**Desktop robot arm for school loan sets**

**Who and why**
- We lend robotics sets to schools. Pupils program a small desktop robot arm that moves in three axes and picks up blocks with a gripper.
- Sets change hands every few weeks and get knocked about, so we repair them ourselves.

**Volume and cost**
- 100 a year.
- Material and bought parts, with controller but without power supply: at most 60 euros.

**What it must do**
- Carry 20 g.
- Grip blocks 15 to 25 mm wide and at least 15 mm tall, standing on the bench.
- Work at bench level out to at least 180 mm from its turning axis, over a ring at least 45 mm deep.
- Turn through at least 160°.
- Keep the gripper level within 5° wherever the arm goes.

**Size and mass**
- Stay below a shelf 210 mm above the bench in every position.
- Weigh at most 300 g with its controller.

**What it must fit**
- Our bench boards: three M3 threaded inserts on an 86 mm circle.
- Our power supplies: 5 V, 15 W.
- The Uno R3 controller board that the schools already teach with.

**Duty and environment**
- 45-minute lessons, four a day, for a 40-day loan. The arm often stands still holding a block.
- Dry classrooms, 10 to 35 °C.

**Safety and repair**
- One hand control cuts power to all motors.
- A supply connected the wrong way round does no damage.
- Any motor can be changed with hand tools, without soldering and without breaking anything.

**Design reasoning**

**A block at 200 mm on a small motor**

The load is only 20 g, but it sits far out and is often held still. I therefore size each motor on half its stall torque.

Mass decides the motor class. Four standard hobby servos of about 40 g weigh 160 g; four 9 g micro servos weigh 36 g. With the large ones, an arm and controller of about 225 g would become 349 g, over the 300 g limit. The micro servo stalls at 0.18 N m, so I allow 0.09 N m for holding.

The obvious layout puts one servo at the shoulder and one at the elbow. Stretched out, that shoulder servo holds the payload at 211 mm (0.041 N m), a 23 g hand at about 183 mm (0.041 N m) and a 13 g forearm set at about 115 mm (0.015 N m). That is 0.097 N m before the upper arm is counted, so it fails.

Instead I put both servos on the shoulder axis, facing each other. The right one turns the upper arm. The left one turns a 35 mm crank, and a rod parallel to the upper arm passes that angle to a 35 mm tail on the forearm. If the hand is also kept level by rods, everything beyond the elbow acts on the shoulder servo as if it hung at the elbow. That is about 71 g with screws: 0.071 × 9.81 × 0.08 = 0.056 N m, plus 0.007 N m for the upper arm and its rods, or 0.063 N m in all. The forearm servo carries less.

The links are 80 mm. At 70 mm the jaws would reach about 181 mm at bench level, which leaves nothing for play. At 100 mm the raised hand would stand 213 mm high, above the shelf.

**Keeping the hand level**

A wrist servo would do it, but five stalled servos draw 5 × 0.7 = 3.5 A and the supply gives 3 A. So I use two parallelograms. One rod runs from an anchor on the frame to a rocker at the elbow; another runs from the rocker to the gripper bracket. They carry the hand's overhang, about 0.018 N m, into the frame. On the shortest lever, 13.3 mm with the forearm 15° up, the front rod takes 1.4 N.

The three rods are alike, 80 mm between eyes, and one jig drills them. They turn on M4 screws in 4.1 mm holes. Ball bearings at all nine pivots would take a good part of the 60 euros. Only the shoulder and elbow, where sideways play has the longest levers to the jaws, get 4 mm brass tubes in holes reamed to 4.03 mm. The shoulder tube stands in a lug in the middle of the frame, so the servo shafts transmit torque and the tube carries the arm.

**Turning without a bearing**

At full reach the arm tips the turntable with about 0.12 N m. Hung on the servo's shaft alone, that would be a couple of 20 N over a plain plastic bore 6 mm long. I let the 70 mm disc lie on the greased rim of a drum, round a 62 mm pilot ring. At a radius of 33 mm the rim then takes about 4 N and drags with 4 × 0.033 × 0.15 = 0.02 N m. The servo's height scatters, so its horn is bedded in epoxy under the disc while the disc rests on the rim. The horn screw goes in only when that has set; driven earlier, it would pull the disc tight.

**A hand that comes down to the bench**

The gripper servo stands upside down in a shelf. A 17-tooth gear on its horn drives a sector of a 20-tooth gear under the left finger, and toothed finger roots make the right one mirror it. The controller stops closing at 0.25 A, which is at most about 0.25/0.7 × 0.18 = 0.064 N m. Each jaw then presses with 0.064 × 20/17 / 2 / 0.0435 = 0.9 N, less gear losses. With rubber facings at a friction of 0.5, the two hold about 0.9 N against a 0.2 N block. The jaws toe in by 12°, which makes them parallel on 20 mm work. The price of this layout is that the gears hang 5.4 mm below the jaws.

**Material and process**

At 100 a year, moulds for fourteen different plastic pieces can't be paid for. Laser-cut acrylic is cheap, but the frame would become a box of small plates that crack at their screws. I print all fourteen in PLA, which softens near 60 °C, well above a classroom. The links are printed lying, so that layers run along them. At the weakest part of the upper arm, beside its first window, two walls 2.4 and 5 mm thick and 11 mm high give about 150 mm³; the full stall torque there is 1.2 MPa. Printed holes aren't accurate enough for pivots, and lying ones are out of round, so they are drilled or reamed afterwards. The tubes are sawn from drawn brass, and the 1.5 mm jaw facings are cut by laser from NBR sheet.

**Leads, stop and controller**

Each servo's three-wire lead hangs outside the arm and plugs into a shield on the Uno; the elbow and gripper leads have extensions. The shield carries the supply terminal, a 3 A fuse, a transistor that blocks reversed supply, and a rocker switch that opens the servo rail. Only the terminal, the switch and the pin headers are in the model yet; the fuse, the transistor and the shunt that senses the gripper's current still need their places on the board.

**Putting it together and taking it apart**

The base servo goes into the drum first, then the disc, then the frame with two screws from below. The linkage is built lying on its side, set on the frame's lug by a saddle in the upper arm, and pinned with the shoulder tube. The side servos then push in through the cheeks, each under a plate with two M3 screws. The crank's horn is left unglued, so the tube can come out again. The gripper is built separately and joined last.

Each side servo changes with two screws. For the base servo the arm comes off its board and the frame and disc come off. The gripper servo is the slowest, because its rear tab bolt lies behind the finger roots and the fingers must come off.

**Check against the brief**

- Payload 20 g: to be tested. On estimated masses the shoulder needs 0.063 of the 0.09 N m that I allow, but the servo has no lasting rating.
- Blocks 15 to 25 mm: met; the jaws open 31 mm. A 25 mm cube is held by its rear half, because the shelf's nose stands just behind the jaws. Parts lower than about 7 mm need a raised place.
- Bench ring: met, 147 to 203 mm with the gears 1.5 mm clear.
- Turn: met, 180° nominal.
- Level within 5°: to be tested. Play alone gives 0.21 mm on 19.2 mm and 0.28 mm on 13.3 mm, together at most 1.8°; with screws measuring 3.9 mm it is at most 3.4°. Errors in hole spacing come on top.
- Height: met, 65 + 80 + 20.7 + 17 + 5.5 = 188 mm with the forearm 15° up, a limit that the software must enforce.
- Mass: about 225 g estimated; to be confirmed on the scales.
- Supply: not shown yet. 4 × 0.7 + 0.05 = 2.85 A, or 14.3 W of the 15 W, rests on a nominal stall current, which has to be measured at 5 V.
- Bench board and Uno R3: met; the flange's 4 mm holes need small washers under the M3 heads.
- Stop: met by the switch in the servo rail. There are no brakes, so the arm sags when stopped.
- Reversed supply: to be tested on the first shield.
- Motor change: met for the side servos and the gripper's. Not yet met for the base, where the bedded horn has set to the old servo's height. As heights scatter, the base needs an adjustment, such as a lower cradle with shims under the servo's tabs, which isn't drawn yet.
- A 40-day loan: to be tested; the servos' nylon gears and the plain pivots will wear first.
- 10 to 35 °C, dry: PLA stands it; the warmth of a servo that holds through a lesson is to be tested. A hot parked car is not safe for PLA.
- 60 euros: not costed; the parts list must be priced before release. Micro servos, printed pieces and plain screw pivots serve it.

Two more weak spots remain. The software must keep the upper arm 30 to 150° above the forearm, because neighbouring bars meet outside that range. And the loose leads and their sockets can lie in the picking ring. That stays open: clips or another route must keep them outside it.

design.py (build123d, millimetres) builds the pieces and their assembly, and ends with product, the parts list, where each made piece names the folder of its shop programs. Its other words: bodies: what moves as one, the first standing still; joins: how the copies of a body hold; joints: a tree, each at 0 in the pose drawn; loops: pins that close a linkage; couples: gears, screws, belts and cables; cables: drawn only; order: each copy with the way it comes from, and how far; show: about six seconds of the product at work; stands: false if it is held, hung or bolted down; mounted: what a wall, door or bench holds; beside: lies by the product; carries: the load of its use; yearly: how many are made in a year; spec: the ratings, loads, sizes and flows of such a product; turn: leaves its place by turning; drives: what moves each axis; tools: tool points with their payload. Part 1 of 2:

FILE: design.py
"""Desk arm: a printed palletizer with three axes and a geared gripper, on four 9 g servos."""
from math import acos, asin, atan2, cos, degrees, hypot, pi, radians, sin, sqrt, tan

from build123d import *


# The arm reaches along +x. Its left side is +y, its right side -y.
X, Y, Z = Vector(1, 0, 0), Vector(0, 1, 0), Vector(0, 0, 1)
LOW = (Align.CENTER, Align.CENTER, Align.MIN)

# ---- Axes and pose
SHOULDER_Z = 65
LINK = 80  # upper arm, forearm and the three rods
CRANK = 35  # crank and forearm tail
LEVEL_REAR = (-37, 16)  # x, z: shoulder to the anchor pin, and elbow to the rocker's rear pin
LEVEL_FRONT = (12, 17)  # x, z: elbow to the rocker's front pin, and wrist to the bracket's top pin
BASE_ANGLE = 18  # the base's leading lobe, left of the arm; the middle of the turn
ARM_ANGLE = 32  # upper arm above the horizontal
FORE_ANGLE = -22  # forearm above the horizontal
TURN_LIMIT = 90
ARM_LIMITS = (5, 125)
FORE_LIMITS = (-75, 15)
FINGER_SWING = 20
GRIP_OVERTRAVEL = 5  # the servo may be sent this far past shut, to take up the gears' play on thin work

# ---- Fits
PLAY = 0.3  # between printed faces that pass each other
END_PLAY = 0.2  # a lock nut is backed off by this
LEAD_IN = 0.4
EDGE = 0.6  # broken edge of a print
SOFT_EDGE = 0.8  # rounded edge of a print
PIVOT_D = 4.1  # drilled, for an M4 screw; with this play the gripper stays level within 3 degrees
TUBE_SEAT = 4.03  # reamed, for a 4 mm tube; shoulder and elbow then let the tool rock 2 mm to either side
M2_CLEAR, M3_CLEAR, M3_PIVOT = 2.4, 3.4, 3.1
M3_TRAP = 5.4  # across the flats: an ISO 4032 M3 nut is pressed in, and stays there without its screw
TAB_PILOT, TAB_PILOT_DEPTH = 1.6, 6.4  # for a 2 x 8 tapping screw
WRIST_PILOT, WRIST_SCREW_L = 3.4, 18  # the wrist's M4 screw forms its own thread in both prongs, and so stays set
HORN_FIT = 0.15
GLUE_LINE = 0.1
WINDOW_FIT = 0.4

# ---- Standard parts
PAN_HEAD = {2: (4.0, 1.6), 3: (5.6, 2.4), 4: (8, 3.1)}  # ISO 7045: diameter, height
TAPPING_HEAD = (3.8, 1.66)
BUTTON_HEAD, BUTTON_KEY = (7.6, 2.2), 2.5  # ISO 7380 M4
NUT = {3: (5.5, 2.4), 4: (7, 3.2)}  # ISO 4032: across flats, height
SQUARE_NUT = (4, 1.2)  # DIN 562 M2
LOCK_NUT_H = {3: 4, 4: 5}  # ISO 10511
THIN_NUT_H = 2  # ISO 4035 M4
WASHER = {3: (3.2, 7, 0.5), 4: (4.3, 9, 0.8)}  # ISO 7089: bore, outside, thickness
WASHER_T, SMALL_WASHER_T = WASHER[4][2], WASHER[3][2]

# ---- SG90 servo. Origin: on the output's axis, under the tabs; the lead leaves at +x.
SERVO_L, SERVO_W = 22.8, 12.2
SERVO_UP, SERVO_DOWN = 6.8, 15.9
SERVO_AXIS = 6.1  # from the nearer end of the case
SERVO_MID = SERVO_AXIS - SERVO_L / 2
TAB_L, TAB_T, TAB_PITCH, TAB_HOLE = 32.3, 2.5, 27.8, 2
TAB_X = (SERVO_MID - TAB_PITCH / 2, SERVO_MID + TAB_PITCH / 2)
COLLAR_D, COLLAR_H, GEAR_COVER_D, GEAR_COVER_X = 11.6, 4, 5.6, -6.2
COLLAR_TOP = SERVO_UP + COLLAR_H
CASE_NOTCH = 1.6
SPLINE_D, SPLINE_ROOT, SPLINE_TEETH, SPLINE_H = 4.8, 4.3, 21, 3
SPLINE_TIGHT = 0.04  # the horn's socket is this much smaller
SPLINE_TOP = COLLAR_TOP + SPLINE_H
SPLINE_PILOT_DEPTH = 6.5  # a plain hole, for a 2 mm tapping screw
LEAD_Z = 3 - SERVO_DOWN
WIRE_D = 1.1
HORN_TOP, HORN_H, HORN_T = SPLINE_TOP + 1.2, 3.7, 1.5
HORN_HUB_D, HORN_ROOT_W, HORN_TIP_W = 7.2, 5.6, 4
HORN_REACH, TRIMMED_REACH = 16, 7
SERVO_STALL = 0.18  # N m at 4.8 V
SERVO_SPEED = 500  # degrees a second, unloaded

# ---- Base and turntable
DRUM_D, DRUM_H, DRUM_FILLET = 70, 29.2, 6
DRUM_WALL = 2.4
FLANGE_T, FLANGE_EDGE, LOBE_R, LOBE_OFFSET, WAIST_R = 3, 1.2, 25, 26, 36
MOUNT_PCD, MOUNT_D = 86, 4
CRADLE_WALL, WEB_T = 2, 1.6  # the servo's cradle and its two webs
POST_HEAD, SIDE_STEP = 3.3, 6  # the rear post reaches this far left; the servo goes down this far left of its place
DRIVER_SLOT = (18, 8)
LEAD_WAY = (9, 4)  # opening that passes the base servo's plug
# The disc lies on the drum's greased rim and turns round a pilot ring. At full reach the rim takes 4 N and drags with 0.02 N m;
# the servo's shaft is not bent, and only holds the disc down, with 2 N.
PILOT_D, PILOT_W, PILOT_H, PILOT_PLAY = 62, 2, 1.6, 0.4
GREASE_GROOVE = (1, 0.6)  # width and depth
DISC_Z, DISC_T = DRUM_H, 4
DISC_POCKET = 2.4
HORN_BED = 0.2  # epoxy over the horn; it sets while the disc lies on the rim, and so takes up the scatter of the servo's height
RIB_L, RIB_W, RIB_H, RIB_BEVEL = 34, 3, 3, 2
FRAME_SCREW_Y = 14
BASE_SERVO_Z = DISC_Z + DISC_POCKET - HORN_BED - HORN_TOP

# ---- Frame and servo plates
FRAME_Z = DISC_Z + DISC_T
FRAME_L, FRAME_W, FRAME_R, FLOOR_T = 38, 52, 5, 4
CHEEK_T, CHEEK_ABOVE, CHEEK_BEVEL, CHEEK_BLEND = 6.5, 13, 10, 2.2
CHEEK_OUT = FRAME_W / 2
CHEEK_IN = CHEEK_OUT - CHEEK_T
LUG_R, LUG_FOOT = 5.5, 14
LUG_FLANK, LUG_NECK = 16, 220  # angles at which its front and rear flank leave the round top
ANCHOR_R = 5.5
ANCHOR_ROOT = (-16, 8)  # where its lower and upper edge meet the cheek, above the shoulder
PLATE_W, PLATE_H, PLATE_T, PLATE_R = 28, 34, 4, 5.5
PLATE_SCREW_X, PLATE_BOSS_D = 10.5, 6
PLATE_NIP = 0.1  # the bosses are this much lower than the tabs, which bends the plate to 10 MPa
TAB_PEG = (1.7, 2)  # diameter and height of the pegs that key a servo by its tabs' holes, which lie 27.5 to 28 apart
LEAD_NOTCH = (2.8, 5)
TRAP_DEPTH = 2  # of the nut traps
SIDE_SERVO_Y = CHEEK_OUT + TAB_T
SIDE_HORN_Y = SIDE_SERVO_Y - HORN_TOP - 0.1  # floors of the two side horns' pockets, just clear of the horns

# ---- Links, each between two y
ARM_Y = (-17, 5)
ARM_FOOT_LEFT, ARM_WAIST_RIGHT = 7, -13.5
ARM_FOOT_R, ARM_SHANK_R, ARM_HEAD_R, ARM_SHANK_X = 9, 5.7, 4.5, 17
ARM_WAIST_X = (31, 57)
FOOT_SLOT_Y = (-10, 0)
FOOT_SEAT = (12, 75)  # between these angles the slot's floor is a saddle for the lug
SPIGOT_D, SPIGOT_L = 7.6, 2  # on the foot, to pilot the crank until the tube is in
FORK_X, FORK_BEVEL = 63.5, 6.5
ARM_WINDOWS = ((12, 29.5, 11.5), (34, 43.5, 9), (47.5, 56.5, 9))  # from, to, width
FORE_Y = (-7, 0)
TAIL_R, BELLY, BELLY_R, NOSE_R = 5.7, (5, -1), 6.3, 4.5
FORE_FLANGE, FORE_POCKET = 1.8, 4.6
FORE_POCKETS_X = ((-28, -6.5), (9, 73))
HEAD_SINK_D, HEAD_SINK = 8.4, 3.4  # takes an M4 pan head, end play included
ROCKER_Y = (FORE_Y[0] - PLAY - 5, FORE_Y[0] - PLAY)
ROCKER_R, ROCKER_SAG, ROCKER_CROWN, ROCKER_RECESS = 5.5, 2.5, 1, 2.6
ROCKER_POINT, ROCKER_CORNER = (7.5, 7), (-1, 19)  # x, z: tip and inner corner of the raised rim
FORK_Y = (ROCKER_Y[0] - PLAY, FORE_Y[1] + PLAY)
ROD_T, ROD_EYE_R, ROD_W, ROD_WEB_T, ROD_RIB_W, ROD_FLARE = 4, 5.2, 6, 2.6, 3.2, 13
FRONT_ROD_Y = ROCKER_Y[0] - WASHER_T  # flat face of the front levelling rod
REAR_ROD_Y = ROCKER_Y[0] - THIN_NUT_H  # and of the rear one: a thin nut clamps its screw to the rocker
DRIVE_ROD_Y = FORE_Y[1] + WASHER_T  # flat face of the drive rod
ROD_STACK = ROD_T + END_PLAY
CRANK_WASHERS = 3
CRANK_Y = (DRIVE_ROD_Y + ROD_STACK + CRANK_WASHERS * WASHER_T, 15.6)
CRANK_HUB_R, CRANK_END_R = 7.5, 5.5
ANCHOR_IN = REAR_ROD_Y - ROD_STACK
TUBE_D, TUBE_BORE, TUBE_CHAMFER = 4, 3.1, 0.2
SHOULDER_TUBE_L = 26
ELBOW_TUBE_L = ARM_Y[1] - ARM_Y[0] + END_PLAY

# ---- Gripper, from the wrist
HAND_Y = sum(FORE_Y) / 2
PRONG_R, PRONG_T, PRONG_FRONT, HEEL = 5.5, 5.5, 7.5, 3
FORK_HALF = (FORE_Y[1] - FORE_Y[0]) / 2 + PLAY
PRONG_HALF = FORK_HALF + PRONG_T
NECK_HALF = 4.8
TOP_BOSS_Y = (ROCKER_Y[0], HAND_Y + NECK_HALF)
SHELF_TOP, SHELF_T, SHELF_L, SHELF_HALF, SHELF_NOSE = -10.5, 5, 50, 13.5, 8
SHELF_NOTCH = (2.5, 7)  # depth and width of the V in its nose
SHELF_UNDER = SHELF_TOP - SHELF_T
MODULE, PRESSURE_ANGLE, BACKLASH = 1.25, 20, 0.15
FINGER_TEETH, DRIVE_TEETH, DRIVEN_TEETH = 16, 17, 20
FINGER_X, FINGER_Y = 14.5, MODULE * FINGER_TEETH / 2
GEAR_X = FINGER_X + sqrt((MODULE * (DRIVE_TEETH + DRIVEN_TEETH) / 2) ** 2 - FINGER_Y**2)
MESH_ANGLE = degrees(atan2(-FINGER_Y, GEAR_X - FINGER_X))
FINGER_T, FINGER_L, FINGER_KNEE, FINGER_OUT, FINGER_IN = 4.5, 47, 31, 4.5, -3
PAD_L, PAD_W, PAD_H, PAD_GAP, PAD_BLEND = 9, 4.5, 5.5, 0.2, 2.5
PAD_TOE = 12  # the jaws' faces toe in, so that they stand parallel on work 20 mm wide
FACING_T, FACING_H, FACING_R = 1.5, FINGER_T + PAD_H - PLAY - LEAD_IN, 0.5  # white rubber on each face
FINGER_PLAY = 0.1  # a finger's lock nut is backed off by this
FINGER_Z = SHELF_UNDER - SMALL_WASHER_T - FINGER_T
GEAR_T, GEAR_POCKET = 4.5, 1.6
DRIVEN_HUB_R, SHOULDER_H = 8.2, 3.5
PEG_X, PEG_D, PEG_H = 5.4, 3, 2.4
PEG_HOLE = PEG_D + GLUE_LINE
HORN_SCREW_SINK, FINGER_SCREW_SINK = 1.7, 2.6  # both heads lie inside their gears, so that the jaws come within 6 mm of the bench
GRIP_SERVO_Z = SHELF_TOP + TAB_T
DRIVE_GEAR_Z = GRIP_SERVO_Z - HORN_TOP + GEAR_POCKET - GEAR_T
TOOTH_RELIEF = FINGER_Z - DRIVE_GEAR_Z - GEAR_T  # the teeth of both gears pass this far under the fingers
TAB_SINK = 1.8  # the rear tab screw goes in from below, where a driver reaches it

# ---- Controller behind the arm, outside its sweep: an Uno R3 board under a servo shield
CONTROLLER_AT, CONTROLLER_ANGLE = (-118, -136), -30
PCB_T, FOOT_D, FOOT_H = 1.6, 8, 3
UNO_L, UNO_W = 68.6, 53.3
PITCH, PIN, PIN_HOLE, BAR_H, SOCKET_H = 2.54, 0.64, 1, 2.5, 8.5
CONTACT = PIN - 0.04  # a socket's spring contact grips its pin
UNO_ROWS = ((27.94, 2.54, 8), (50.8, 2.54, 6), (18.8, 50.8, 10), (45.72, 50.8, 8))  # Uno R3 headers: first pin x, y, pins
UNO_FEET = ((8, 8), (8, 45), (60, 10), (60, 43))
SHIELD_X = 14
SHIELD_Z = FOOT_H + PCB_T + SOCKET_H + BAR_H
SERVO_PORTS = [(42 + 6 * k, 38) for k in range(4)]  # middle pins: base, shoulder, elbow, gripper
PLUG_L, PLUG_T, PLUG_H = 7.8, 2.6, 14
INLET_AT, INLET_PITCH, INLET_HOLE = (19, 16), 5.08, 1.3
SWITCH_AT, SWITCH_PINS, SWITCH_HOLE = (44.5, 16), (-7, 0), 1.8  # the stop is a rocker, pressed straight down between the feet
SWITCH_BODY, SWITCH_RIM, SWITCH_WELL = (18.9, 12.7, 12.5), (21, 15, 2), (16.9, 11.3, 6.6)
LEVER_Z, LEVER_TILT, LEVER_PIN_D = SWITCH_BODY[2] + SWITCH_RIM[2] / 2, 10, 1.2
SHROUD, SHROUD_BACK = (10.6, 4, 19), 10  # socket of an extension lead
EXTENSIONS_AT = ((56, -70, -110), (160, -108, -150))  # elbow and gripper: x, y and heading of their sockets on the floor


# ---------------------------------------------------------------- helpers
def polar(r, angle):
    return r * cos(radians(angle)), r * sin(radians(angle))


def side(y):
    """The sketch plane at y, with x forward and z up. A positive extrusion runs to the right."""
    return Plane.XZ.offset(-y)


def bar_outline(*circles):
    """The outline drawn taut round circles (x, y, r), given anticlockwise."""
    spans = []
    for (x0, y0, r0), (x1, y1, r1) in zip(circles, circles[1:] + circles[:1]):
        out = degrees(atan2(y1 - y0, x1 - x0) - acos((r0 - r1) / hypot(x1 - x0, y1 - y0)))
        spans.append((Vector(x0, y0) + Vector(polar(r0, out)), Vector(x1, y1) + Vector(polar(r1, out))))
    with BuildSketch() as outline:
        with BuildLine():
            for (start, end), (following, _) in zip(spans, spans[1:] + spans[:1]):
                Line(start, end)
                TangentArc(end, following, tangent=end - start)
        make_face()
    return outline.sketch


def gear_outline(teeth, phase):
    """Involute spur gear; one tooth points along phase."""
    pitch_r = MODULE * teeth / 2
    base_r, tip_r, root_r = pitch_r * cos(radians(PRESSURE_ANGLE)), pitch_r + MODULE, pitch_r - 1.25 * MODULE
    involute = lambda r: tan(acos(base_r / r)) - acos(base_r / r)
    half = lambda r: degrees((pi * MODULE - BACKLASH) / (4 * pitch_r) + involute(pitch_r) - involute(r))
    radii = [base_r + (tip_r - base_r) * f for f in (0, 0.12, 0.35, 0.65, 1)]
    with BuildSketch() as outline:
        with BuildLine():
            for k in range(teeth):
                mid = phase + 360 * k / teeth
                for way in (-1, 1):
                    Line(polar(root_r, mid + way * half(base_r)), polar(base_r, mid + way * half(base_r)))
                    Spline(*[polar(r, mid + way * half(r)) for r in radii])
                Line(polar(tip_r, mid - half(tip_r)), polar(tip_r, mid + half(tip_r)))
                Line(polar(root_r, mid + half(base_r)), polar(root_r, mid + 360 / teeth - half(base_r)))
        make_face()
    return outline.sketch


def spline_outline(tight=0.0):
    """The 21-tooth output spline of a 9 g servo, or with tight the socket for it."""
    with BuildSketch() as outline:
        Polygon(*[polar(((SPLINE_ROOT if k % 2 else SPLINE_D) - tight) / 2, 180 * k / SPLINE_TEETH) for k in range(2 * SPLINE_TEETH)], align=None)
    return outline.sketch


def horn_outline(arms, reach, grow=0.0):
    """A horn seen along its axis, or with grow the pocket for it."""
    with BuildSketch() as outline:
        Circle(HORN_HUB_D / 2 + grow)
        with PolarLocations(0, arms):
            add(bar_outline((0, 0, HORN_ROOT_W / 2 + grow), (HORN_REACH - HORN_TIP_W / 2, 0, HORN_TIP_W / 2 + grow)))
        if reach < HORN_REACH:
            Rectangle(2 * (reach + grow), 2 * HORN_HUB_D, mode=Mode.INTERSECT)
    return outline.sketch


def horn_pocket(mouth, depth, arms=1, reach=HORN_REACH):
    """Cuts the pocket for a horn, with its lead-in, below the plane mouth."""
    extrude(mouth * horn_outline(arms, reach, HORN_FIT), amount=-depth, mode=Mode.SUBTRACT)
    loft([mouth * horn_outline(arms, reach, HORN_FIT + LEAD_IN), mouth.offset(-LEAD_IN) * horn_outline(arms, reach, HORN_FIT)], mode=Mode.SUBTRACT)


def servo_window(mouth, depth):
    """Cuts the window for a servo's case, centred on the plane mouth and long along its x, with its lead-in."""
    length, width = SERVO_L + WINDOW_FIT, SERVO_W + WINDOW_FIT
    with BuildSketch(mouth) as window:
        Rectangle(length, width)
    with BuildSketch(mouth) as lead_in:
        Rectangle(length + 2 * LEAD_IN, width + 2 * LEAD_IN)
    extrude(window.sketch, amount=-depth, mode=Mode.SUBTRACT)
    extrude(lead_in.sketch, amount=-LEAD_IN, taper=45, mode=Mode.SUBTRACT)


def nut_trap(mouth):
    """Cuts the seat for an M3 nut, with its lead-in, below the plane mouth."""
    with BuildSketch(mouth) as seat:
        RegularPolygon(M3_TRAP / 2, 6, major_radius=False)
    with BuildSketch(mouth) as lead_in:
        RegularPolygon(M3_TRAP / 2 + LEAD_IN, 6, major_radius=False)
    extrude(seat.sketch, amount=-TRAP_DEPTH, mode=Mode.SUBTRACT)
    extrude(lead_in.sketch, amount=-LEAD_IN, taper=45, mode=Mode.SUBTRACT)


def bore(start, way, length, d, lead_in=LEAD_IN):
    """Cuts a hole from start along way, with a lead-in at each end."""
    for point, inward in ((Vector(start), way), (Vector(start) + way * length, -way)):
        with Locations(Plane(point, z_dir=inward)):
            Cylinder(d / 2, length, align=LOW, mode=Mode.SUBTRACT)
            Cone(d / 2 + lead_in, d / 2, lead_in, align=LOW, mode=Mode.SUBTRACT)


def cross_bore(x, z, span, d):
    """Cuts a hole across the arm, between two y."""
    bore((x, span[0], z), Y, span[1] - span[0], d)


def rim(part, axis, *ends):
    """The outer edges of a part's first (0) or last (-1) faces along an axis."""
    levels = part.faces().filter_by(axis).group_by(axis)
    return [edge for end in ends for face in levels[end] for edge in face.outer_wire().edges()]


def soft_bar(outline, right, left):
    """An outline in x and z, drawn out between two y, with both rims rounded."""
    with BuildPart() as bar:
        extrude(side(left) * outline, amount=left - right)
        fillet(rim(bar, Axis.Y, 0, -1), SOFT_EDGE)
    return bar.part


# ---------------------------------------------------------------- printed pieces
def flange_outline():
    """Three lobes with a shallow waist between them."""
    waist = (WAIST_R**2 + LOBE_OFFSET**2 - WAIST_R * LOBE_OFFSET - LOBE_R**2) / (2 * LOBE_R + LOBE_OFFSET - 2 * WAIST_R)
    blend = lambda lobe, gap: (Vector(polar(LOBE_OFFSET, lobe)) * waist + Vector(polar(WAIST_R + waist, gap)) * LOBE_R) / (waist + LOBE_R)
    with BuildSketch() as outline:
        with BuildLine():
            for a in (0, 120, 240):
                ThreePointArc(blend(a, a - 60), polar(LOBE_OFFSET + LOBE_R, a), blend(a, a + 60))
                ThreePointArc(blend(a, a + 60), polar(WAIST_R, a + 60), blend(a + 120, a + 60))
        make_face()
    return outline.sketch


def make_base():
    r, inner = DRUM_D / 2, DRUM_D / 2 - DRUM_WALL
    with BuildPart() as base:
        with BuildSketch(Plane.XZ):
            Polygon((0, 0), (DRUM_D, 0), (DRUM_D, FLANGE_T), (r, FLANGE_T), (r, DRUM_H), (0, DRUM_H), align=None)
            fillet([v for v in vertices() if v.X == r and v.Y == FLANGE_T], DRUM_FILLET)
        revolve()
        extrude(flange_outline(), amount=DRUM_H, mode=Mode.INTERSECT)
        skirt = [face for face in base.faces() if face.center().Z < FLANGE_T and abs(face.normal_at().Z) < 0.01]
        fillet([edge for face in skirt for edge in face.edges() if edge.center().Z > FLANGE_T - 0.1], FLANGE_EDGE)
        chamfer(rim(base, Axis.Z, 0, -1), LEAD_IN)
        # Pilot ring, with a groove for grease between it and the rim, on a corbel inside the wall
        pilot, mouth, (groove_w, groove_h) = PILOT_D / 2, PILOT_D / 2 - PILOT_W, GREASE_GROOVE
        with Locations((0, 0, DRUM_H)):
            Cylinder(pilot, PILOT_H, align=LOW)
        chamfer(rim(base, Axis.Z, -1), LEAD_IN)
        with BuildSketch(Plane.XZ):
            corbel = DRUM_H - DRUM_WALL / 2
            Polygon((0, FLANGE_T), (inner, FLANGE_T), (inner, corbel - 1.2 * (inner - mouth)), (mouth, corbel), (mouth, DRUM_H + PILOT_H), (0, DRUM_H + PILOT_H), align=None)
            with Locations((pilot, DRUM_H)):
                Rectangle(groove_w, groove_h, align=(Align.MIN, Align.MAX))
        revolve(mode=Mode.SUBTRACT)
        # The servo hangs by its tabs in a cradle that is open to the left
        with BuildSketch(Plane.XY.offset(FLANGE_T)):
            with Locations((-SERVO_MID, 0)):
                RectangleRounded(TAB_L + CRADLE_WALL, SERVO_W + WINDOW_FIT + 2 * CRADLE_WALL, CRADLE_WALL)
            with Locations((inner / 2, 0), (-inner / 2, -SERVO_W / 2)):
                Rectangle(inner + WEB_T / 2, WEB_T)
        extrude(amount=BASE_SERVO_Z - FLANGE_T)
        servo_window(Plane((-SERVO_MID, 0, BASE_SERVO_Z)), BASE_SERVO_Z)
        with Locations((-SERVO_MID, SERVO_W, 0)):
            Box(SERVO_L + WINDOW_FIT, SERVO_W, BASE_SERVO_Z, align=LOW, mode=Mode.SUBTRACT)
        with Locations(*[(-x, 0, BASE_SERVO_Z) for x in TAB_X]):
            Hole(TAB_PILOT / 2, TAB_PILOT_DEPTH)
        # As the servo slides in, its lead passes under the rear post, and then runs out through the wall
        with BuildSketch(Plane.YZ.offset(-SERVO_AXIS)):
            leg, floor, eaves = -LEAD_NOTCH[1] / 2, FLANGE_T - 1, FLANGE_T + 2
            Polygon((leg, floor), (SERVO_W, floor), (SERVO_W, BASE_SERVO_Z), (POST_HEAD, BASE_SERVO_Z), (POST_HEAD, eaves + POST_HEAD - leg), (leg, eaves), align=None)
        extrude(amount=-SERVO_AXIS - 1, mode=Mode.SUBTRACT)
        with Locations((-r, 0, floor)):
            Box(DRUM_D - 4 * SERVO_AXIS, *LEAD_WAY, align=LOW, mode=Mode.SUBTRACT)
        # A driver reaches the frame's screws from below, by this slot and by the cradle's open side
        with BuildSketch():
            with Locations((0, -FRAME_SCREW_Y)):
                SlotOverall(*DRIVER_SLOT)
        extrude(amount=FLANGE_T, mode=Mode.SUBTRACT)
        for a in (0, 120, 240):
            bore(polar(MOUNT_PCD / 2, a), Z, FLANGE_T, MOUNT_D)
    return base.part


def make_turntable():
    rib_x = FRAME_L / 2 + PLAY
    with BuildPart() as disc:
        Cylinder(DRUM_D / 2, DISC_T, align=LOW)
        fillet(rim(disc, Axis.Z, -1), 1.5)
        chamfer(rim(disc, Axis.Z, 0), LEAD_IN)
        # Two ribs locate the frame
        with BuildSketch(Plane.XZ):
            top = DISC_T + RIB_H
            Polygon((rib_x, DISC_T), (rib_x + RIB_W + 1, DISC_T), (rib_x + RIB_W - 0.5, top), (rib_x + LEAD_IN, top), (rib_x, top - LEAD_IN), align=None)
            mirror(about=Plane.YZ)
        extrude(amount=RIB_L / 2, both=True)
        with BuildSketch(Plane.YZ):
            Polygon((RIB_L / 2, DISC_T), (RIB_L / 2, top), (RIB_L / 2 - RIB_BEVEL, top), align=None)
            mirror(about=Plane.YZ)
        extrude(amount=DRUM_D / 2, both=True, mode=Mode.SUBTRACT)
        # Underneath, the groove for the drum's pilot ring and the horn's pocket; holes for the frame's screws
        with BuildSketch(Plane.XZ):
            outer, inner, roof = (PILOT_D + PILOT_PLAY) / 2, PILOT_D / 2 - PILOT_W - LEAD_IN, PILOT_H + LEAD_IN
            Polygon((inner, 0), (outer + LEAD_IN, 0), (outer, LEAD_IN), (outer, roof), (inner, roof), align=None)
        revolve(mode=Mode.SUBTRACT)
        horn_pocket(Plane((0, 0, 0), X, -Z), DISC_POCKET, arms=2)
        Hole(M2_CLEAR / 2)
        with GridLocations(0, 2 * FRAME_SCREW_Y, 1, 2):
            Hole(M3_CLEAR / 2)
    return disc.part


def make_frame():
    axis = SHOULDER_Z - FRAME_Z
    height, servo_z = axis + CHEEK_ABOVE, axis + SERVO_MID
    anchor = (LEVEL_REAR[0], axis + LEVEL_REAR[1])
    lug = (FOOT_SLOT_Y[0] + PLAY, FOOT_SLOT_Y[1] - PLAY)
    with BuildPart() as frame:
        with BuildSketch():
            RectangleRounded(FRAME_L, FRAME_W, FRAME_R)
        extrude(amount=height)
        with BuildSketch(Plane.XZ):
            Rectangle(FRAME_L + 2, height, align=(Align.CENTER, Align.MIN))
            chamfer(vertices().group_by(Axis.Y)[-1], CHEEK_BEVEL + 1)
            fillet(vertices().group_by(Axis.Y)[-1], 6)
        extrude(amount=FRAME_W, both=True, mode=Mode.INTERSECT)
        fillet([e for e in frame.edges() if e.bounding_box().min.Z > height - CHEEK_BEVEL - 1 and e.bounding_box().size.Y < 2 * FRAME_R], SOFT_EDGE)
        with BuildSketch(Plane.YZ):
            Polygon((-CHEEK_IN, FLOOR_T), (CHEEK_IN, FLOOR_T), (CHEEK_IN, height + 1), (-CHEEK_IN, height + 1), align=None)
            fillet(vertices().group_by(Axis.Y)[0], CHEEK_BLEND)
        extrude(amount=FRAME_L, both=True, mode=Mode.SUBTRACT)
        chamfer(rim(frame, Axis.Z, 0), LEAD_IN)
        # The right cheek runs back and up to the anchor of the levelling rod, whose eye turns against a boss
        root_x = FRAME_R - FRAME_L / 2 + 2
        add(soft_bar(bar_outline((*anchor, ANCHOR_R), (root_x, axis + ANCHOR_ROOT[0], 2), (root_x, axis + ANCHOR_ROOT[1], 2)), -CHEEK_OUT, -CHEEK_IN))
        with Locations(Plane((anchor[0], -CHEEK_IN, anchor[1]), z_dir=Y)):
            Cone(ANCHOR_R - 1, ANCHOR_R - 2, CHEEK_IN + ANCHOR_IN, align=LOW)
        cross_bore(*anchor, (-CHEEK_OUT, ANCHOR_IN), PIVOT_D)
        # The middle lug carries the shoulder tube. It is necked behind, where the upper arm's saddle swings
        with BuildSketch() as outline:
            with BuildLine():
                front, top, neck = (Vector(0, axis) + polar(LUG_R, a) for a in (LUG_FLANK, 90, LUG_NECK))
                ThreePointArc(front, top, neck)
                Polyline(neck, (-LUG_FOOT, FLOOR_T / 4), (LUG_FOOT, FLOOR_T / 4), front)
            make_face()
            fillet(vertices().sort_by_distance(neck)[0], 2)
        add(soft_bar(outline.sketch, *lug))
        cross_bore(0, axis, lug, TUBE_SEAT)
        for way in (-1, 1):
            servo_window(Plane((0, way * CHEEK_OUT, servo_z), Z, Y * way), CHEEK_T)
            for x in (-PLATE_SCREW_X, PLATE_SCREW_X):
                nut_trap(Plane((x, way * CHEEK_IN, servo_z), Z, Y * -way))
                with Locations(Plane((x, way * CHEEK_OUT, servo_z), z_dir=Y * way)):
                    Hole(M3_CLEAR / 2, CHEEK_T)
        # Two screws come up from the turntable into pressed-in nuts, so the arm lifts off whole; between them, room for the horn screw's head
        for y in (-FRAME_SCREW_Y, FRAME_SCREW_Y):
            nut_trap(Plane((0, y, FLOOR_T)))
            bore((0, y, 0), Z, FLOOR_T, M3_CLEAR)
        Cylinder(TAPPING_HEAD[0] / 2 + LEAD_IN, 2, align=LOW, mode=Mode.SUBTRACT)
    return frame.part


def make_servo_plate():
    """Lies on the servo's tabs at z = 0, with its long side along x."""
    with BuildPart() as plate:
        with BuildSketch():
            RectangleRounded(PLATE_H, PLATE_W, PLATE_R)
        extrude(amount=-PLATE_T)
        chamfer(rim(plate, Axis.Z, 0), EDGE)
        with GridLocations(0, 2 * PLATE_SCREW_X, 1, 2):
            Cylinder(PLATE_BOSS_D / 2, TAB_T - PLATE_NIP, align=LOW)
        fillet([e for e in plate.edges().filter_by(GeomType.CIRCLE) if abs(e.radius - PLATE_BOSS_D / 2) < 0.01 and abs(e.arc_center.Z) < 0.01], LEAD_IN)
        with GridLocations(0, 2 * PLATE_SCREW_X, 1, 2):
            Hole(M3_CLEAR / 2)
        with GridLocations(TAB_PITCH, 0, 2, 1):
            Cylinder(TAB_PEG[0] / 2, TAB_PEG[1], align=LOW)
        chamfer([e for e in plate.edges().filter_by(GeomType.CIRCLE) if abs(e.arc_center.Z - TAB_PEG[1]) < 0.01], PLAY)
        servo_window(Plane.XY, PLATE_T)
        with Locations((SERVO_L / 2, 0, -PLATE_T)):
            Box(*LEAD_NOTCH, PLATE_T, align=LOW, mode=Mode.SUBTRACT)  # passes the lead
    return plate.part


def make_upper_arm():
    right, left = ARM_Y
    back, end = -ARM_FOOT_R - 1, LINK + ARM_HEAD_R + 1
    with BuildPart() as arm:
        with BuildSketch(Plane.XZ):
            add(bar_outline((0, 0, ARM_FOOT_R), (ARM_SHANK_X, 0, ARM_SHANK_R)))
            add(bar_outline((ARM_SHANK_X - 4, 0, ARM_SHANK_R + 0.2), (LINK, 0, ARM_HEAD_R)))
            fillet([v for v in vertices() if ARM_FOOT_R < v.X < 2 * ARM_SHANK_X], 20)
        extrude(amount=-right + 1, both=True)
        with BuildSketch():
            Polygon((back, right), (ARM_SHANK_X + 1, right), (ARM_WAIST_X[0], ARM_WAIST_RIGHT), (ARM_WAIST_X[1], ARM_WAIST_RIGHT), (FORK_X + 1, right),
                    (end, right), (end, left), (ARM_SHANK_X, left), (ARM_FOOT_R, ARM_FOOT_LEFT), (back, ARM_FOOT_LEFT), align=None)
            fillet([v for v in vertices() if back < v.X < end], 8)
        extrude(amount=ARM_FOOT_R + 1, both=True, mode=Mode.INTERSECT)
        fillet([e for e in arm.edges() if e.bounding_box().size.Y < 10], 0.8)
        # Ladder windows
        with BuildSketch():
            for start, stop, width in ARM_WINDOWS:
                with Locations(((start + stop) / 2, FOOT_SLOT_Y[1] - width / 2)):
                    RectangleRounded(stop - start, width, 1.5)
        extrude(amount=ARM_FOOT_R + 1, both=True, mode=Mode.SUBTRACT)
        # The slot for the frame's lug. Set down on its saddle, the arm has its bore in line for the tube
        with BuildSketch(side(FOOT_SLOT_Y[1])):
            with BuildLine():
                low, middle, high = (Vector(polar(LUG_R + PLAY, a)) for a in (FOOT_SEAT[0], sum(FOOT_SEAT) / 2, FOOT_SEAT[1]))
                ThreePointArc(low, middle, high)
                Polyline(high, polar(-back, FOOT_SEAT[1]), (back, -back), (back, back), low + polar(-back, FOOT_SEAT[0] - 90), low)
            make_face()
        extrude(amount=FOOT_SLOT_Y[1] - FOOT_SLOT_Y[0], mode=Mode.SUBTRACT)
        with Locations(Plane((0, ARM_FOOT_LEFT, 0), z_dir=Y)):
            Cylinder(SPIGOT_D / 2, SPIGOT_L, align=LOW)
        chamfer(rim(arm, Axis.Y, -1), PLAY)
        # The fork's floor is bevelled both ways for the forearm
        with BuildSketch(side(FORK_Y[1])):
            Polygon((FORK_X, -1), (FORK_X - FORK_BEVEL, -ARM_SHANK_R), (end, -ARM_SHANK_R), (end, ARM_SHANK_R), (FORK_X - FORK_BEVEL, ARM_SHANK_R), (FORK_X, 1), align=None)
        extrude(amount=FORK_Y[1] - FORK_Y[0], mode=Mode.SUBTRACT)
        horn_pocket(side(right), -right - SIDE_HORN_Y)
        cross_bore(0, 0, (-SIDE_HORN_Y, FOOT_SLOT_Y[0]), TUBE_SEAT)
        cross_bore(0, 0, (FOOT_SLOT_Y[1], ARM_FOOT_LEFT + SPIGOT_L), TUBE_SEAT)
        cross_bore(LINK, 0, (right, FORK_Y[0]), TUBE_SEAT)
        cross_bore(LINK, 0, (FORK_Y[1], left), TUBE_SEAT)
    return arm.part


def make_crank():
    right, left = CRANK_Y
    with BuildPart() as crank:
        extrude(side(left) * bar_outline((0, 0, CRANK_HUB_R), (CRANK, 0, CRANK_END_R)), amount=left - right)
        chamfer(rim(crank, Axis.Y, 0, -1), EDGE)
        horn_pocket(Plane((0, left, 0), X, Y), left - SIDE_HORN_Y)
        with BuildSketch(side(left)):
            with Locations(((HORN_REACH + CRANK) / 2 - 1.5, 0)):
                RectangleRounded(CRANK - HORN_REACH - 7, 7, 1.5)
        extrude(amount=(left - right) / 2, mode=Mode.SUBTRACT)
        # A recess takes the upper arm's spigot
        recess = ARM_FOOT_LEFT + SPIGOT_L + LEAD_IN
        with Locations(Plane((0, right, 0), z_dir=-Y)):
            Hole(SPIGOT_D / 2 + PLAY, recess - right)
        cross_bore(0, 0, (recess, SIDE_HORN_Y), TUBE_SEAT)
        cross_bore(CRANK, 0, CRANK_Y, PIVOT_D)
    return crank.part


def make_rod():
    """Flat underneath, with a rib on top between the two eyes."""
    with BuildPart() as rod:
        with BuildSketch():
            add(bar_outline((0, 0, ROD_EYE_R), (ROD_FLARE, 0, ROD_W / 2 - 0.5)))
            add(bar_outline((LINK - ROD_FLARE, 0, ROD_W / 2 - 0.5), (LINK, 0, ROD_EYE_R)))
            with Locations((LINK / 2, 0)):
                Rectangle(LINK, ROD_W)
            fillet([v for v in vertices() if ROD_EYE_R < v.X < LINK - ROD_EYE_R], 15)
        extrude(amount=ROD_WEB_T)
        chamfer(rim(rod, Axis.Z, 0), LEAD_IN)
        with Locations((0, 0, ROD_WEB_T), (LINK, 0, ROD_WEB_T)):
            Cone(ROD_EYE_R - 0.1, ROD_EYE_R - LEAD_IN, ROD_T - ROD_WEB_T, align=LOW)
        with BuildSketch(Plane.YZ):
            foot = ROD_RIB_W / 2 + (ROD_T - ROD_WEB_T) * 0.7
            Polygon((-foot, ROD_WEB_T), (foot, ROD_WEB_T), (ROD_RIB_W / 2, ROD_T), (-ROD_RIB_W / 2, ROD_T), align=None)
        extrude(amount=LINK)
        for x in (0, LINK):
            bore((x, 0, 0), Z, ROD_T, PIVOT_D)
    return rod.part


def make_forearm():
    right, left = FORE_Y
    circles = ((-CRANK, 0, TAIL_R), (*BELLY, BELLY_R), (LINK, 0, NOSE_R))
    with BuildPart() as forearm:
        extrude(side(left) * bar_outline(*circles), amount=left - right)
        chamfer(rim(forearm, Axis.Y, 0, -1), EDGE)
        with BuildSketch(side(left)):
            for start, stop in FORE_POCKETS_X:
                with Locations(((start + stop) / 2, 0)):
                    Rectangle(stop - start, 4 * BELLY_R)
            add(bar_outline(*[(x, z, r - FORE_FLANGE) for x, z, r in circles]), mode=Mode.INTERSECT)
            fillet(vertices(), 1.5)
        extrude(amount=FORE_POCKET, mode=Mode.SUBTRACT)
        levels = forearm.faces().filter_by(Axis.Y).group_by(Axis.Y)
        fillet(levels[1].edges(), SOFT_EDGE)
        chamfer([edge for mouth in forearm.faces().sort_by(Axis.Y)[-1].inner_wires() for edge in mouth.edges()], PLAY)
        # The tail screw's head is sunk, to pass the rocker
        with Locations(Plane((-CRANK, right, 0), z_dir=-Y)):
            Hole(HEAD_SINK_D / 2, HEAD_SINK)
        cross_bore(-CRANK, 0, (right + HEAD_SINK, left), PIVOT_D)
        cross_bore(0, 0, FORE_Y, TUBE_SEAT)
        cross_bore(LINK, 0, FORE_Y, PIVOT_D)
    return forearm.part


def make_rocker():
    right, left = ROCKER_Y
    hub, front, rear = Vector(0, 0), Vector(LEVEL_FRONT), Vector(LEVEL_REAR)
    outward = lambda a, b, bow: degrees(atan2((b - a).Y, (b - a).X) - 2 * atan2(2 * bow, (b - a).length)) - 90
    sides = ((hub, front, 0), (front, rear, ROCKER_CROWN), (rear, hub, -ROCKER_SAG))
    spans = [(a + polar(ROCKER_R, outward(a, b, bow)), b + polar(ROCKER_R, outward(a, b, -bow))) for a, b, bow in sides]
    with BuildPart() as rocker:
        with BuildSketch(side(left)):
            with BuildLine():
                Line(*spans[0])
                SagittaArc(*spans[1], -ROCKER_CROWN)
                SagittaArc(*spans[2], ROCKER_SAG)
                for (_, end), (start, _) in zip(spans, spans[1:] + spans[:1]):
                    RadiusArc(end, start, -ROCKER_R)
            make_face()
        extrude(amount=left - right)
        chamfer(rim(rocker, Axis.Y, 0, -1), EDGE)
        # The recess leaves a hub and a raised rim. The rear screw's low head lies in it, clear of the forearm's tail
        with BuildSketch(side(left)):
            beyond, below = front.X + 2 * ROCKER_R, -2 * ROCKER_R
            Polygon((rear.X, below), (beyond, below), (beyond, front.Y), ROCKER_POINT, ROCKER_CORNER, (rear.X + ROCKER_R, rear.Y + ROCKER_R - 1),
                    (rear.X, rear.Y + 2 * ROCKER_R), (rear.X - 2 * ROCKER_R, rear.Y), align=None)
            fillet(vertices(), 1)
            Circle(ROCKER_R - SOFT_EDGE, mode=Mode.SUBTRACT)
        extrude(amount=ROCKER_RECESS, mode=Mode.SUBTRACT)
        cross_bore(0, 0, ROCKER_Y, TUBE_SEAT)
        cross_bore(*LEVEL_FRONT, ROCKER_Y, PIVOT_D)
        bore((rear.X, right, rear.Y), Y, left - right - ROCKER_RECESS, PIVOT_D, PLAY)
    return rocker.part


def make_gripper_bracket():
    swing = NOSE_R + 2 * PLAY
    with BuildSketch() as prong:
        with BuildLine():
            Polyline((-PRONG_R, 0), (-PRONG_R, SHELF_UNDER + HEEL), (HEEL - PRONG_R, SHELF_UNDER), (PRONG_FRONT + HEEL, SHELF_UNDER), (PRONG_FRONT + HEEL, SHELF_TOP))
            RadiusArc((PRONG_FRONT + HEEL, SHELF_TOP), (PRONG_FRONT, SHELF_TOP + HEEL), HEEL)
            Line((PRONG_FRONT, SHELF_TOP + HEEL), (PRONG_FRONT, 0))
            RadiusArc((PRONG_FRONT, 0), (PRONG_FRONT - PRONG_R, PRONG_R), -PRONG_R)
            Line((PRONG_FRONT - PRONG_R, PRONG_R), (0, PRONG_R))
            RadiusArc((0, PRONG_R), (-PRONG_R, 0), -PRONG_R)
        make_face()
        fillet([v for v in vertices() if v.X < 0 and v.Y < -PRONG_R], HEEL)
    with BuildPart() as bracket:
        # The fork for the forearm's nose
        extrude(side(HAND_Y) * prong.sketch, amount=PRONG_HALF, both=True)
        chamfer(rim(bracket, Axis.Y, 0, -1), EDGE)
        with BuildPart() as shelf:
            with BuildSketch(Plane.XY.offset(SHELF_UNDER)):
                with Locations((0, HAND_Y)):
                    half = ((PRONG_FRONT - HEEL, PRONG_HALF - 2), (FINGER_X - 3, SHELF_HALF), (SHELF_L - SHELF_NOSE, SHELF_HALF), (SHELF_L, SHELF_HALF - SHELF_NOSE))
                    Polygon(*[(x, -y) for x, y in half], *half[::-1], align=None)
                fillet([v for v in vertices() if v.X > PRONG_FRONT], 2)
                with Locations((SHELF_L, HAND_Y)):
                    Polygon((-SHELF_NOTCH[0], 0), (0, -SHELF_NOTCH[1] / 2), (0, SHELF_NOTCH[1] / 2), align=None, mode=Mode.SUBTRACT)
            extrude(amount=SHELF_T)
            chamfer(rim(shelf, Axis.Z, 0, -1), LEAD_IN)
        # Neck and boss for the levelling rod
        neck = bar_outline((PRONG_FRONT - NOSE_R - 0.5, 1, NOSE_R), (*LEVEL_FRONT, PRONG_R))
        add(soft_bar(neck, HAND_Y - NECK_HALF, HAND_Y + NECK_HALF))
        with BuildSketch() as boss:
            with Locations(LEVEL_FRONT):
                Circle(PRONG_R)
        add(soft_bar(boss.sketch, TOP_BOSS_Y[0], HAND_Y))
        with BuildSketch(side(HAND_Y)):
            add(bar_outline((0, 0, swing), (*polar(CRANK, 180 + FORE_LIMITS[0]), swing + 1), (*polar(CRANK, 180 + FORE_LIMITS[1]), swing + 1.5)))
        extrude(amount=FORK_HALF, both=True, mode=Mode.SUBTRACT)
        cross_bore(*LEVEL_FRONT, TOP_BOSS_Y, PIVOT_D)
        cross_bore(0, 0, (HAND_Y + FORK_HALF, HAND_Y + PRONG_HALF), WRIST_PILOT)
        cross_bore(0, 0, (HAND_Y - PRONG_HALF, HAND_Y - FORK_HALF), WRIST_PILOT)
        servo_window(Plane((GEAR_X + SERVO_MID, HAND_Y, SHELF_TOP)), SHELF_T)
        with Locations((GEAR_X + TAB_X[1], HAND_Y, SHELF_TOP)):
            Hole(TAB_PILOT / 2, SHELF_T)
        with Locations((GEAR_X + TAB_X[0], HAND_Y, SHELF_TOP)):
            Hole(M2_CLEAR / 2, SHELF_T)
        with BuildSketch(Plane.XY.offset(SHELF_UNDER)):
            with Locations((GEAR_X + TAB_X[0] + 2, HAND_Y)):
                SlotCenterToCenter(4, PAN_HEAD[2][0] + WINDOW_FIT)
        extrude(amount=TAB_SINK, mode=Mode.SUBTRACT)
        for way in (-1, 1):
            bore((FINGER_X, HAND_Y + way * FINGER_Y, SHELF_UNDER), Z, SHELF_T, M3_PIVOT, PLAY)
    return bracket.part


def on_jaw(way, back, out):
    """A point of a finger: back from the tip along the gripping face, and out from that face."""
    point = Vector(FINGER_L, PAD_GAP / 2 - FINGER_Y) + polar(back, 180 - PAD_TOE) + polar(out, 90 - PAD_TOE)
    return Vector(point.X, way * point.Y)


def jaw_normal(way):
    """Points from a gripping face into its finger."""
    return Vector(polar(1, way * (90 - PAD_TOE)))


def finger(way):
    """A finger about its pivot: way is 1 for the left one, -1 for the right. The teeth of the two lie half a pitch apart."""
    inside = [(0, way * FINGER_IN), (FINGER_KNEE - 2, way * FINGER_IN), on_jaw(way, PAD_L + 1, FACING_T), on_jaw(way, 0, FACING_T)]
    outside = [on_jaw(way, 0, PAD_W), (FINGER_KNEE + 2, way * FINGER_OUT), (0, way * FINGER_OUT)]
    with BuildPart() as part:
        with BuildSketch():
            Polygon(*(inside + outside)[::way], align=None)
            fillet([v for v in vertices() if abs(v.X - FINGER_KNEE) < 3], 16)
        extrude(amount=FINGER_T + PAD_H)
        chamfer(rim(part, Axis.Z, 0), LEAD_IN)
        # Only the pad keeps the full height; a blend runs along its outer foot
        with BuildSketch(Plane.XY.offset(FINGER_T)):
            Polygon(*[on_jaw(way, back, out) for back, out in ((PAD_L, -FINGER_L), (PAD_L, FINGER_L), (2 * FINGER_L, FINGER_L), (2 * FINGER_L, -FINGER_L))][::way], align=None)
        extrude(amount=PAD_H, mode=Mode.SUBTRACT)
        with BuildSketch(Plane(on_jaw(way, 0, PAD_W + PLAY) + Z * FINGER_T, jaw_normal(way), jaw_normal(way).cross(Z))):
            RectangleRounded(FINGER_L, FINGER_L, PAD_BLEND, align=Align.MIN)
        extrude(amount=2 * PAD_L, both=True, mode=Mode.SUBTRACT)
        chamfer(rim(part, Axis.Z, -1), PLAY)
        with BuildSketch():
            add(gear_outline(FINGER_TEETH, -90 if way > 0 else 90 + 180 / FINGER_TEETH))
            sector = (-4.5, -2, 0, 2.5) if way > 0 else (-3.2, 0, 2, 5)  # in teeth, from the line between the pivots
            Polygon((0, 0), *[polar(FINGER_L, -way * 90 + k * 360 / FINGER_TEETH) for k in sector], align=None, mode=Mode.INTERSECT)
            Circle(FINGER_Y - 1.5 * MODULE)
            with Locations((0, way * (FINGER_OUT + FINGER_Y))):
                Rectangle(FINGER_L, 2 * FINGER_Y, mode=Mode.SUBTRACT)
        extrude(amount=FINGER_T)
        bore((0, 0, 0), Z, FINGER_T, M3_PIVOT, PLAY)
        if way > 0:
            for x in (-PEG_X, PEG_X):
                bore((x, 0, 0), Z, FINGER_T, PEG_HOLE, PLAY)
    return part.part


def make_left_finger():
    return finger(1)


def make_right_finger():
    return finger(-1)


def make_jaw_facing():
    with BuildPart() as facing:
        with BuildSketch():
            RectangleRounded(PAD_L, FACING_H, FACING_R)
        extrude(amount=FACING_T)
    return facing.part


def make_drive_gear():
    with BuildPart() as gear:
        extrude(gear_outline(DRIVE_TEETH, MESH_ANGLE + 180 + 180 / DRIVE_TEETH), amount=GEAR_T)
        horn_pocket(Plane.XY.offset(GEAR_T), GEAR_POCKET, arms=2, reach=TRIMMED_REACH)
        with Locations(Plane((0, 0, 0), z_dir=-Z)):
            CounterBoreHole(M2_CLEAR / 2, TAPPING_HEAD[0] / 2 + PLAY, HORN_SCREW_SINK)
    return gear.part


def make_driven_gear():
    """A toothed sector, glued under the left finger and keyed to it by two pegs and a shoulder. Only its hub touches the finger."""
    step = 360 / DRIVEN_TEETH
    with BuildPart() as gear:
        with BuildSketch():
            add(gear_outline(DRIVEN_TEETH, MESH_ANGLE))
            Polygon((0, 0), *[polar(FINGER_L, MESH_ANGLE + k * step) for k in (-3.5, 0, 2.5)], align=None, mode=Mode.INTERSECT)
        extrude(amount=GEAR_T - TOOTH_RELIEF)
        Cylinder(DRIVEN_HUB_R, GEAR_T, align=LOW)
        with BuildSketch(Plane.XY.offset(GEAR_T)):
            Circle(DRIVEN_HUB_R)
            split(bisect_by=Plane.XZ.offset(-FINGER_OUT - GLUE_LINE), keep=Keep.BOTTOM)
            fillet(vertices(), EDGE)
        extrude(amount=SHOULDER_H)
        chamfer(rim(gear, Axis.Z, -1), LEAD_IN)
        with Locations((-PEG_X, 0, GEAR_T), (PEG_X, 0, GEAR_T)):
            Cylinder(PEG_D / 2, PEG_H, align=LOW)
        chamfer([e for e in gear.edges().filter_by(GeomType.CIRCLE) if abs(e.arc_center.Z - GEAR_T - PEG_H) < 0.01], PLAY)
        with Locations(Plane((0, 0, 0), z_dir=-Z)):
            Hole(PAN_HEAD[3][0] / 2 + PLAY, FINGER_SCREW_SINK)
        bore((0, 0, FINGER_SCREW_SINK), Z, GEAR_T - FINGER_SCREW_SINK, M3_PIVOT, PLAY)
    return gear.part


# ---------------------------------------------------------------- brass tubes and the shield
def tube(length):
    with BuildPart() as part:
        Cylinder(TUBE_D / 2, length, align=LOW)
        chamfer(part.edges().filter_by(GeomType.CIRCLE), TUBE_CHAMFER)
        Hole(TUBE_BORE / 2)
    return part.part


def make_shoulder_tube():
    return tube(SHOULDER_TUBE_L)


def make_elbow_tube():
    return tube(ELBOW_TUBE_L)


def row(count, pitch=PITCH):
    """Offsets of a row of pins from its middle."""
    return [(k - (count - 1) / 2) * pitch for k in range(count)]


def make_shield():
    holes = [(x + k * PITCH, y, PIN_HOLE) for x, y, pins in UNO_ROWS for k in range(pins)]
    holes += [(x, y + dy, PIN_HOLE) for x, y in SERVO_PORTS for dy in row(3)]
    holes += [(INLET_AT[0], INLET_AT[1] + dy, INLET_HOLE) for dy in row(2, INLET_PITCH)]
    holes += [(SWITCH_AT[0] + dx, SWITCH_AT[1], SWITCH_HOLE) for dx in SWITCH_PINS]
    with BuildPart() as shield:
        with BuildSketch():
            with Locations((SHIELD_X, 0)):
                Rectangle(UNO_L - SHIELD_X, UNO_W, align=Align.MIN)
            for x, y, d in holes:
                with Locations((x, y)):
                    Circle(d / 2, mode=Mode.SUBTRACT)
        extrude(amount=PCB_T)
    return shield.part


# ---------------------------------------------------------------- bought pieces
def make_servo_case():
    with BuildPart() as case:
        with BuildSketch(Plane.XY.offset(-SERVO_DOWN)):
            with Locations((SERVO_MID, 0)):
                RectangleRounded(SERVO_L, SERVO_W, 0.8)
        extrude(amount=SERVO_DOWN + SERVO_UP)
        chamfer(rim(case, Axis.Z, 0), 0.7)
        for z in (-1.2, 4.5 - SERVO_DOWN):  # seams between the three mouldings
            with BuildSketch(Plane.XY.offset(z)):
                with Locations((SERVO_MID, 0)):
                    Rectangle(SERVO_L + 1, SERVO_W + 1)
                    RectangleRounded(SERVO_L - 0.4, SERVO_W - 0.4, 0.6, mode=Mode.SUBTRACT)
            extrude(amount=0.25, mode=Mode.SUBTRACT)
        with BuildSketch():
            with Locations((SERVO_MID, 0)):
                RectangleRounded(TAB_L, SERVO_W, 1)
                with GridLocations(TAB_PITCH, 0, 2, 1):
                    Circle(TAB_HOLE / 2, mode=Mode.SUBTRACT)
                with GridLocations(TAB_L, 0, 2, 1):
                    Rectangle(TAB_L - TAB_PITCH, 1.1, mode=Mode.SUBTRACT)
        extrude(amount=TAB_T)
        with BuildSketch(Plane.XY.offset(SERVO_UP)):
            Circle(COLLAR_D / 2)
            with Locations((GEAR_COVER_X, 0)):
                Circle(GEAR_COVER_D / 2)
        extrude(amount=COLLAR_H)
        with Locations((0, 0, COLLAR_TOP)):
            Hole(SPLINE_D / 2 + 0.05, COLLAR_H + 2)  # the output's plain bearing
        with Locations(Plane((SERVO_MID, 0, -SERVO_DOWN), X, -Z)):
            with GridLocations(SERVO_L, SERVO_W, 2, 2):  # the heads of the case's screws lie in notched corners
                Cylinder(3.6, 2 * CASE_NOTCH, mode=Mode.SUBTRACT)
        with Locations(Plane((SERVO_MID, 0, CASE_NOTCH - SERVO_DOWN), X, -Z)):
            with GridLocations(SERVO_L - 3, SERVO_W - 3, 2, 2):
                Cone(1.1, 0.8, 0.8, align=LOW)
        with Locations((SERVO_AXIS, 0, LEAD_Z)):
            Box(3, 3 * WIRE_D + 0.4, WIRE_D + 0.4, mode=Mode.SUBTRACT)
    return case.part


def make_servo_output():
    with BuildPart() as output:
        with Locations((0, 0, SERVO_UP - 2)):
            Cylinder(SPLINE_D / 2, COLLAR_H + 2.2, align=LOW)
        extrude(Plane.XY.offset(COLLAR_TOP) * spline_outline(), amount=SPLINE_H)
        with Locations((0, 0, SPLINE_TOP)):
            Hole(TAB_PILOT / 2, SPLINE_PILOT_DEPTH)
    return output.part

def horn(arms, reach):
    """Drawn where it sits on the servo."""
    with BuildPart() as part:
        with Locations((0, 0, HORN_TOP - HORN_H)):
            Cylinder(HORN_HUB_D / 2, HORN_H, align=LOW)
        extrude(Plane.XY.offset(HORN_TOP) * horn_outline(arms, reach), amount=-HORN_T)
        extrude(Plane.XY.offset(SPLINE_TOP) * spline_outline(SPLINE_TIGHT), amount=-SPLINE_H, mode=Mode.SUBTRACT)
        with Locations((0, 0, HORN_TOP)):
            Hole(M2_CLEAR / 2)
            for r in range(6, reach - 1, 2):
                with PolarLocations(r, arms):
                    Hole(0.5)
    return part.part


def make_single_horn():
    return horn(1, HORN_REACH)


def make_double_horn():
    return horn(2, HORN_REACH)


def make_trimmed_horn():
    return horn(2, TRIMMED_REACH)


def pan_screw(d, length, tip=0.3, head=None):
    head_d, head_h = head or PAN_HEAD[d]
    with BuildPart() as screw:
        Cylinder(head_d / 2, head_h, align=LOW)
        fillet(rim(screw, Axis.Z, -1), 0.7 * head_h)
        with Locations(Plane((0, 0, 0), z_dir=-Z)):
            Cylinder(d / 2, length - tip, align=LOW)
            with Locations((0, 0, length - tip)):
                Cone(d / 2, max(d / 2 - tip, 0.2), tip, align=LOW)
        with Locations((0, 0, head_h)):
            Box(0.55 * head_d, 0.13 * head_d, 1.2 * head_h, mode=Mode.SUBTRACT)
            Box(0.13 * head_d, 0.55 * head_d, 1.2 * head_h, mode=Mode.SUBTRACT)
    return screw.part


def button_screw(d, length, tip=0.3):
    head_d, head_h = BUTTON_HEAD
    with BuildPart() as screw:
        with BuildSketch(Plane.XZ):
            with BuildLine():
                crown, edge = (0.2 * head_d, head_h), (head_d / 2, 0.15 * head_h)
                Polyline(crown, (0, head_h), (0, -length), (d / 2 - tip, -length), (d / 2, tip - length), (d / 2, 0), (head_d / 2, 0), edge)
                RadiusArc(edge, crown, -head_d / 2)
            make_face()
        revolve()
        with BuildSketch(Plane.XY.offset(head_h)):
            RegularPolygon(BUTTON_KEY / 2, 6, major_radius=False)
        extrude(amount=-0.7 * head_h, mode=Mode.SUBTRACT)
    return screw.part


def nut(d, locking=False, thin=False):
    flats, height = NUT[d][0], THIN_NUT_H if thin else NUT[d][1]
    with BuildPart() as part:
        Cylinder(flats * 0.58, height, align=LOW)
        chamfer(part.edges().filter_by(GeomType.CIRCLE), flats * 0.07)
        with BuildSketch():
            RegularPolygon(flats / 2, 6, major_radius=False)
        extrude(amount=height, mode=Mode.INTERSECT)
        if locking:
            Cylinder(flats * 0.47, LOCK_NUT_H[d], align=LOW)
            fillet(rim(part, Axis.Z, -1), 0.6)
        Hole(d / 2)
    return part.part


def make_tab_nut():
    """DIN 562 M2; the servo's case keeps it from turning."""
    flats, height = SQUARE_NUT
    with BuildPart() as part:
        Box(flats, flats, height, align=LOW)
        Hole(1)
    return part.part


def washer(d):
    inside, outside, thickness = WASHER[d]
    with BuildPart() as part:
        Cylinder(outside / 2, thickness, align=LOW)
        Hole(inside / 2)
    return part.part


def make_controller():
    """Uno R3 board with its sockets, USB-B port, barrel jack and chip."""
    corner = (Align.MIN, Align.MIN, Align.MIN)
    with BuildPart() as board:
        Box(UNO_L, UNO_W, PCB_T, align=corner)
        with Locations((-6.3, 32.4, PCB_T)):
            Box(16, 11.5, 10.8, align=corner)
        with Locations((-6.3, 34, PCB_T + 1.5)):
            Box(9, 8.3, 7.8, align=corner, mode=Mode.SUBTRACT)
        with Locations((-1.9, 3.2, PCB_T)):
            Box(13.3, 8.9, 10.8, align=corner)
        with Locations(Plane((-1.9, 7.6, PCB_T + 6.3), z_dir=-X)):
            Hole(3.1, 9)
        with Locations((29, 12, PCB_T)):
            Box(35.5, 9.5, 7, align=corner)
        for x, y, pins in UNO_ROWS:
            with Locations((x + (pins - 1) * PITCH / 2, y, PCB_T)):
                Box(pins * PITCH, BAR_H, SOCKET_H, align=LOW)
                with Locations(*[(dx, 0, 2) for dx in row(pins)]):
                    Box(CONTACT, CONTACT, SOCKET_H, align=LOW, mode=Mode.SUBTRACT)
    return board.part


def make_foot():
    with BuildPart() as foot:
        with Locations((0, 0, -FOOT_H)):
            Cone(0.42 * FOOT_D, FOOT_D / 2, FOOT_H, align=LOW)
    return foot.part


def header(pins):
    """2.54 mm pin strip along x: its bar stands on the board at z = 0."""
    with BuildPart() as strip:
        Box(pins * PITCH, BAR_H, BAR_H, align=LOW)
        with Locations(*[(x, 0, -3) for x in row(pins)]):
            Box(PIN, PIN, 3 + BAR_H + 6, align=LOW)
    return strip.part


def make_servo_plug():
    """Three-way JR plug; its two bevels mark the way round."""
    with BuildPart() as plug:
        Box(PLUG_L, PLUG_T, PLUG_H, align=LOW)
        chamfer(plug.edges().filter_by(Axis.Z).group_by(Axis.Y)[0], 0.6)
        with Locations(*[(x, 0, 0) for x in row(3)]):
            Box(CONTACT, CONTACT, 7, align=LOW, mode=Mode.SUBTRACT)
        with Locations(*[(x, 0, PLUG_H) for x in row(3)]):
            Hole(0.8, 2)
    return plug.part


def make_extension_socket():
    """Drawn round the plug that it takes; its lead leaves at -z."""
    with BuildPart() as socket:
        with Locations((0, 0, -SHROUD_BACK)):
            Box(*SHROUD, align=LOW)
            Box(PLUG_L, 1.6, 2, align=LOW, mode=Mode.SUBTRACT)
        Box(PLUG_L + 0.2, PLUG_T + 0.2, PLUG_H, align=LOW, mode=Mode.SUBTRACT)
        with Locations(*[(x, 0, 0) for x in row(3)]):
            Box(PIN, PIN, 6, align=LOW)
    return socket.part


def make_inlet():
    """Two-pole screw terminal; the wires come in from -x."""
    with BuildPart() as block:
        with Locations((-0.2, 0, 0)):
            Box(7.6, 2 * INLET_PITCH, 10, align=LOW)
        chamfer(block.edges().filter_by(Axis.Y).group_by(Axis.Z)[-1], 1.2)
        for y in row(2, INLET_PITCH):
            with Locations((0, y, -3.8)):
                Cylinder(0.5, 3.8, align=LOW)
            with Locations((0, y, 10), Plane((-4, y, 3.5), z_dir=-X)):
                Hole(1.6, 3)
    return block.part


def make_switch():
    """Rocker switch 21 x 15 with solder pins; it stands on the board at z = 0."""
    with BuildPart() as switch:
        Box(*SWITCH_BODY, align=LOW)
        with BuildSketch(Plane.XY.offset(SWITCH_BODY[2])):
            RectangleRounded(*SWITCH_RIM[:2], 1)
        extrude(amount=SWITCH_RIM[2])
        chamfer(rim(switch, Axis.Z, -1), 0.5)
        with Locations((0, 0, SWITCH_BODY[2] + SWITCH_RIM[2] - SWITCH_WELL[2])):
            Box(*SWITCH_WELL, align=LOW, mode=Mode.SUBTRACT)
        with Locations(Plane((0, 0, LEVER_Z), z_dir=Y)):
            Cylinder(LEVER_PIN_D / 2 + 0.05, SWITCH_WELL[1] + 0.9, mode=Mode.SUBTRACT)
        with Locations(*[(x, 0, -4) for x in SWITCH_PINS]):
            Box(0.8, 1.3, 4, align=LOW)
    return switch.part


def make_switch_lever():
    """The rocker, about its pivot."""
    r, hollow = SWITCH_WELL[0] / 2 - 0.15, 1.3
    end = hollow + r * tan(radians(LEVER_TILT))
    with BuildPart() as lever:
        with BuildSketch(Plane.XZ):
            Circle(r)
            Polygon((0, hollow), (-r, end), (-r, -2), (r, -2), (r, end), align=None, mode=Mode.INTERSECT)
        extrude(amount=SWITCH_WELL[1] / 2 - 0.15, both=True)
        with Locations(Plane.XZ):
            Cylinder(LEVER_PIN_D / 2, SWITCH_WELL[1] + 0.8)
    return lever.part


# ---------------------------------------------------------------- places
def offset_xz(point, xz):
    return point + Vector(xz[0], 0, xz[1])
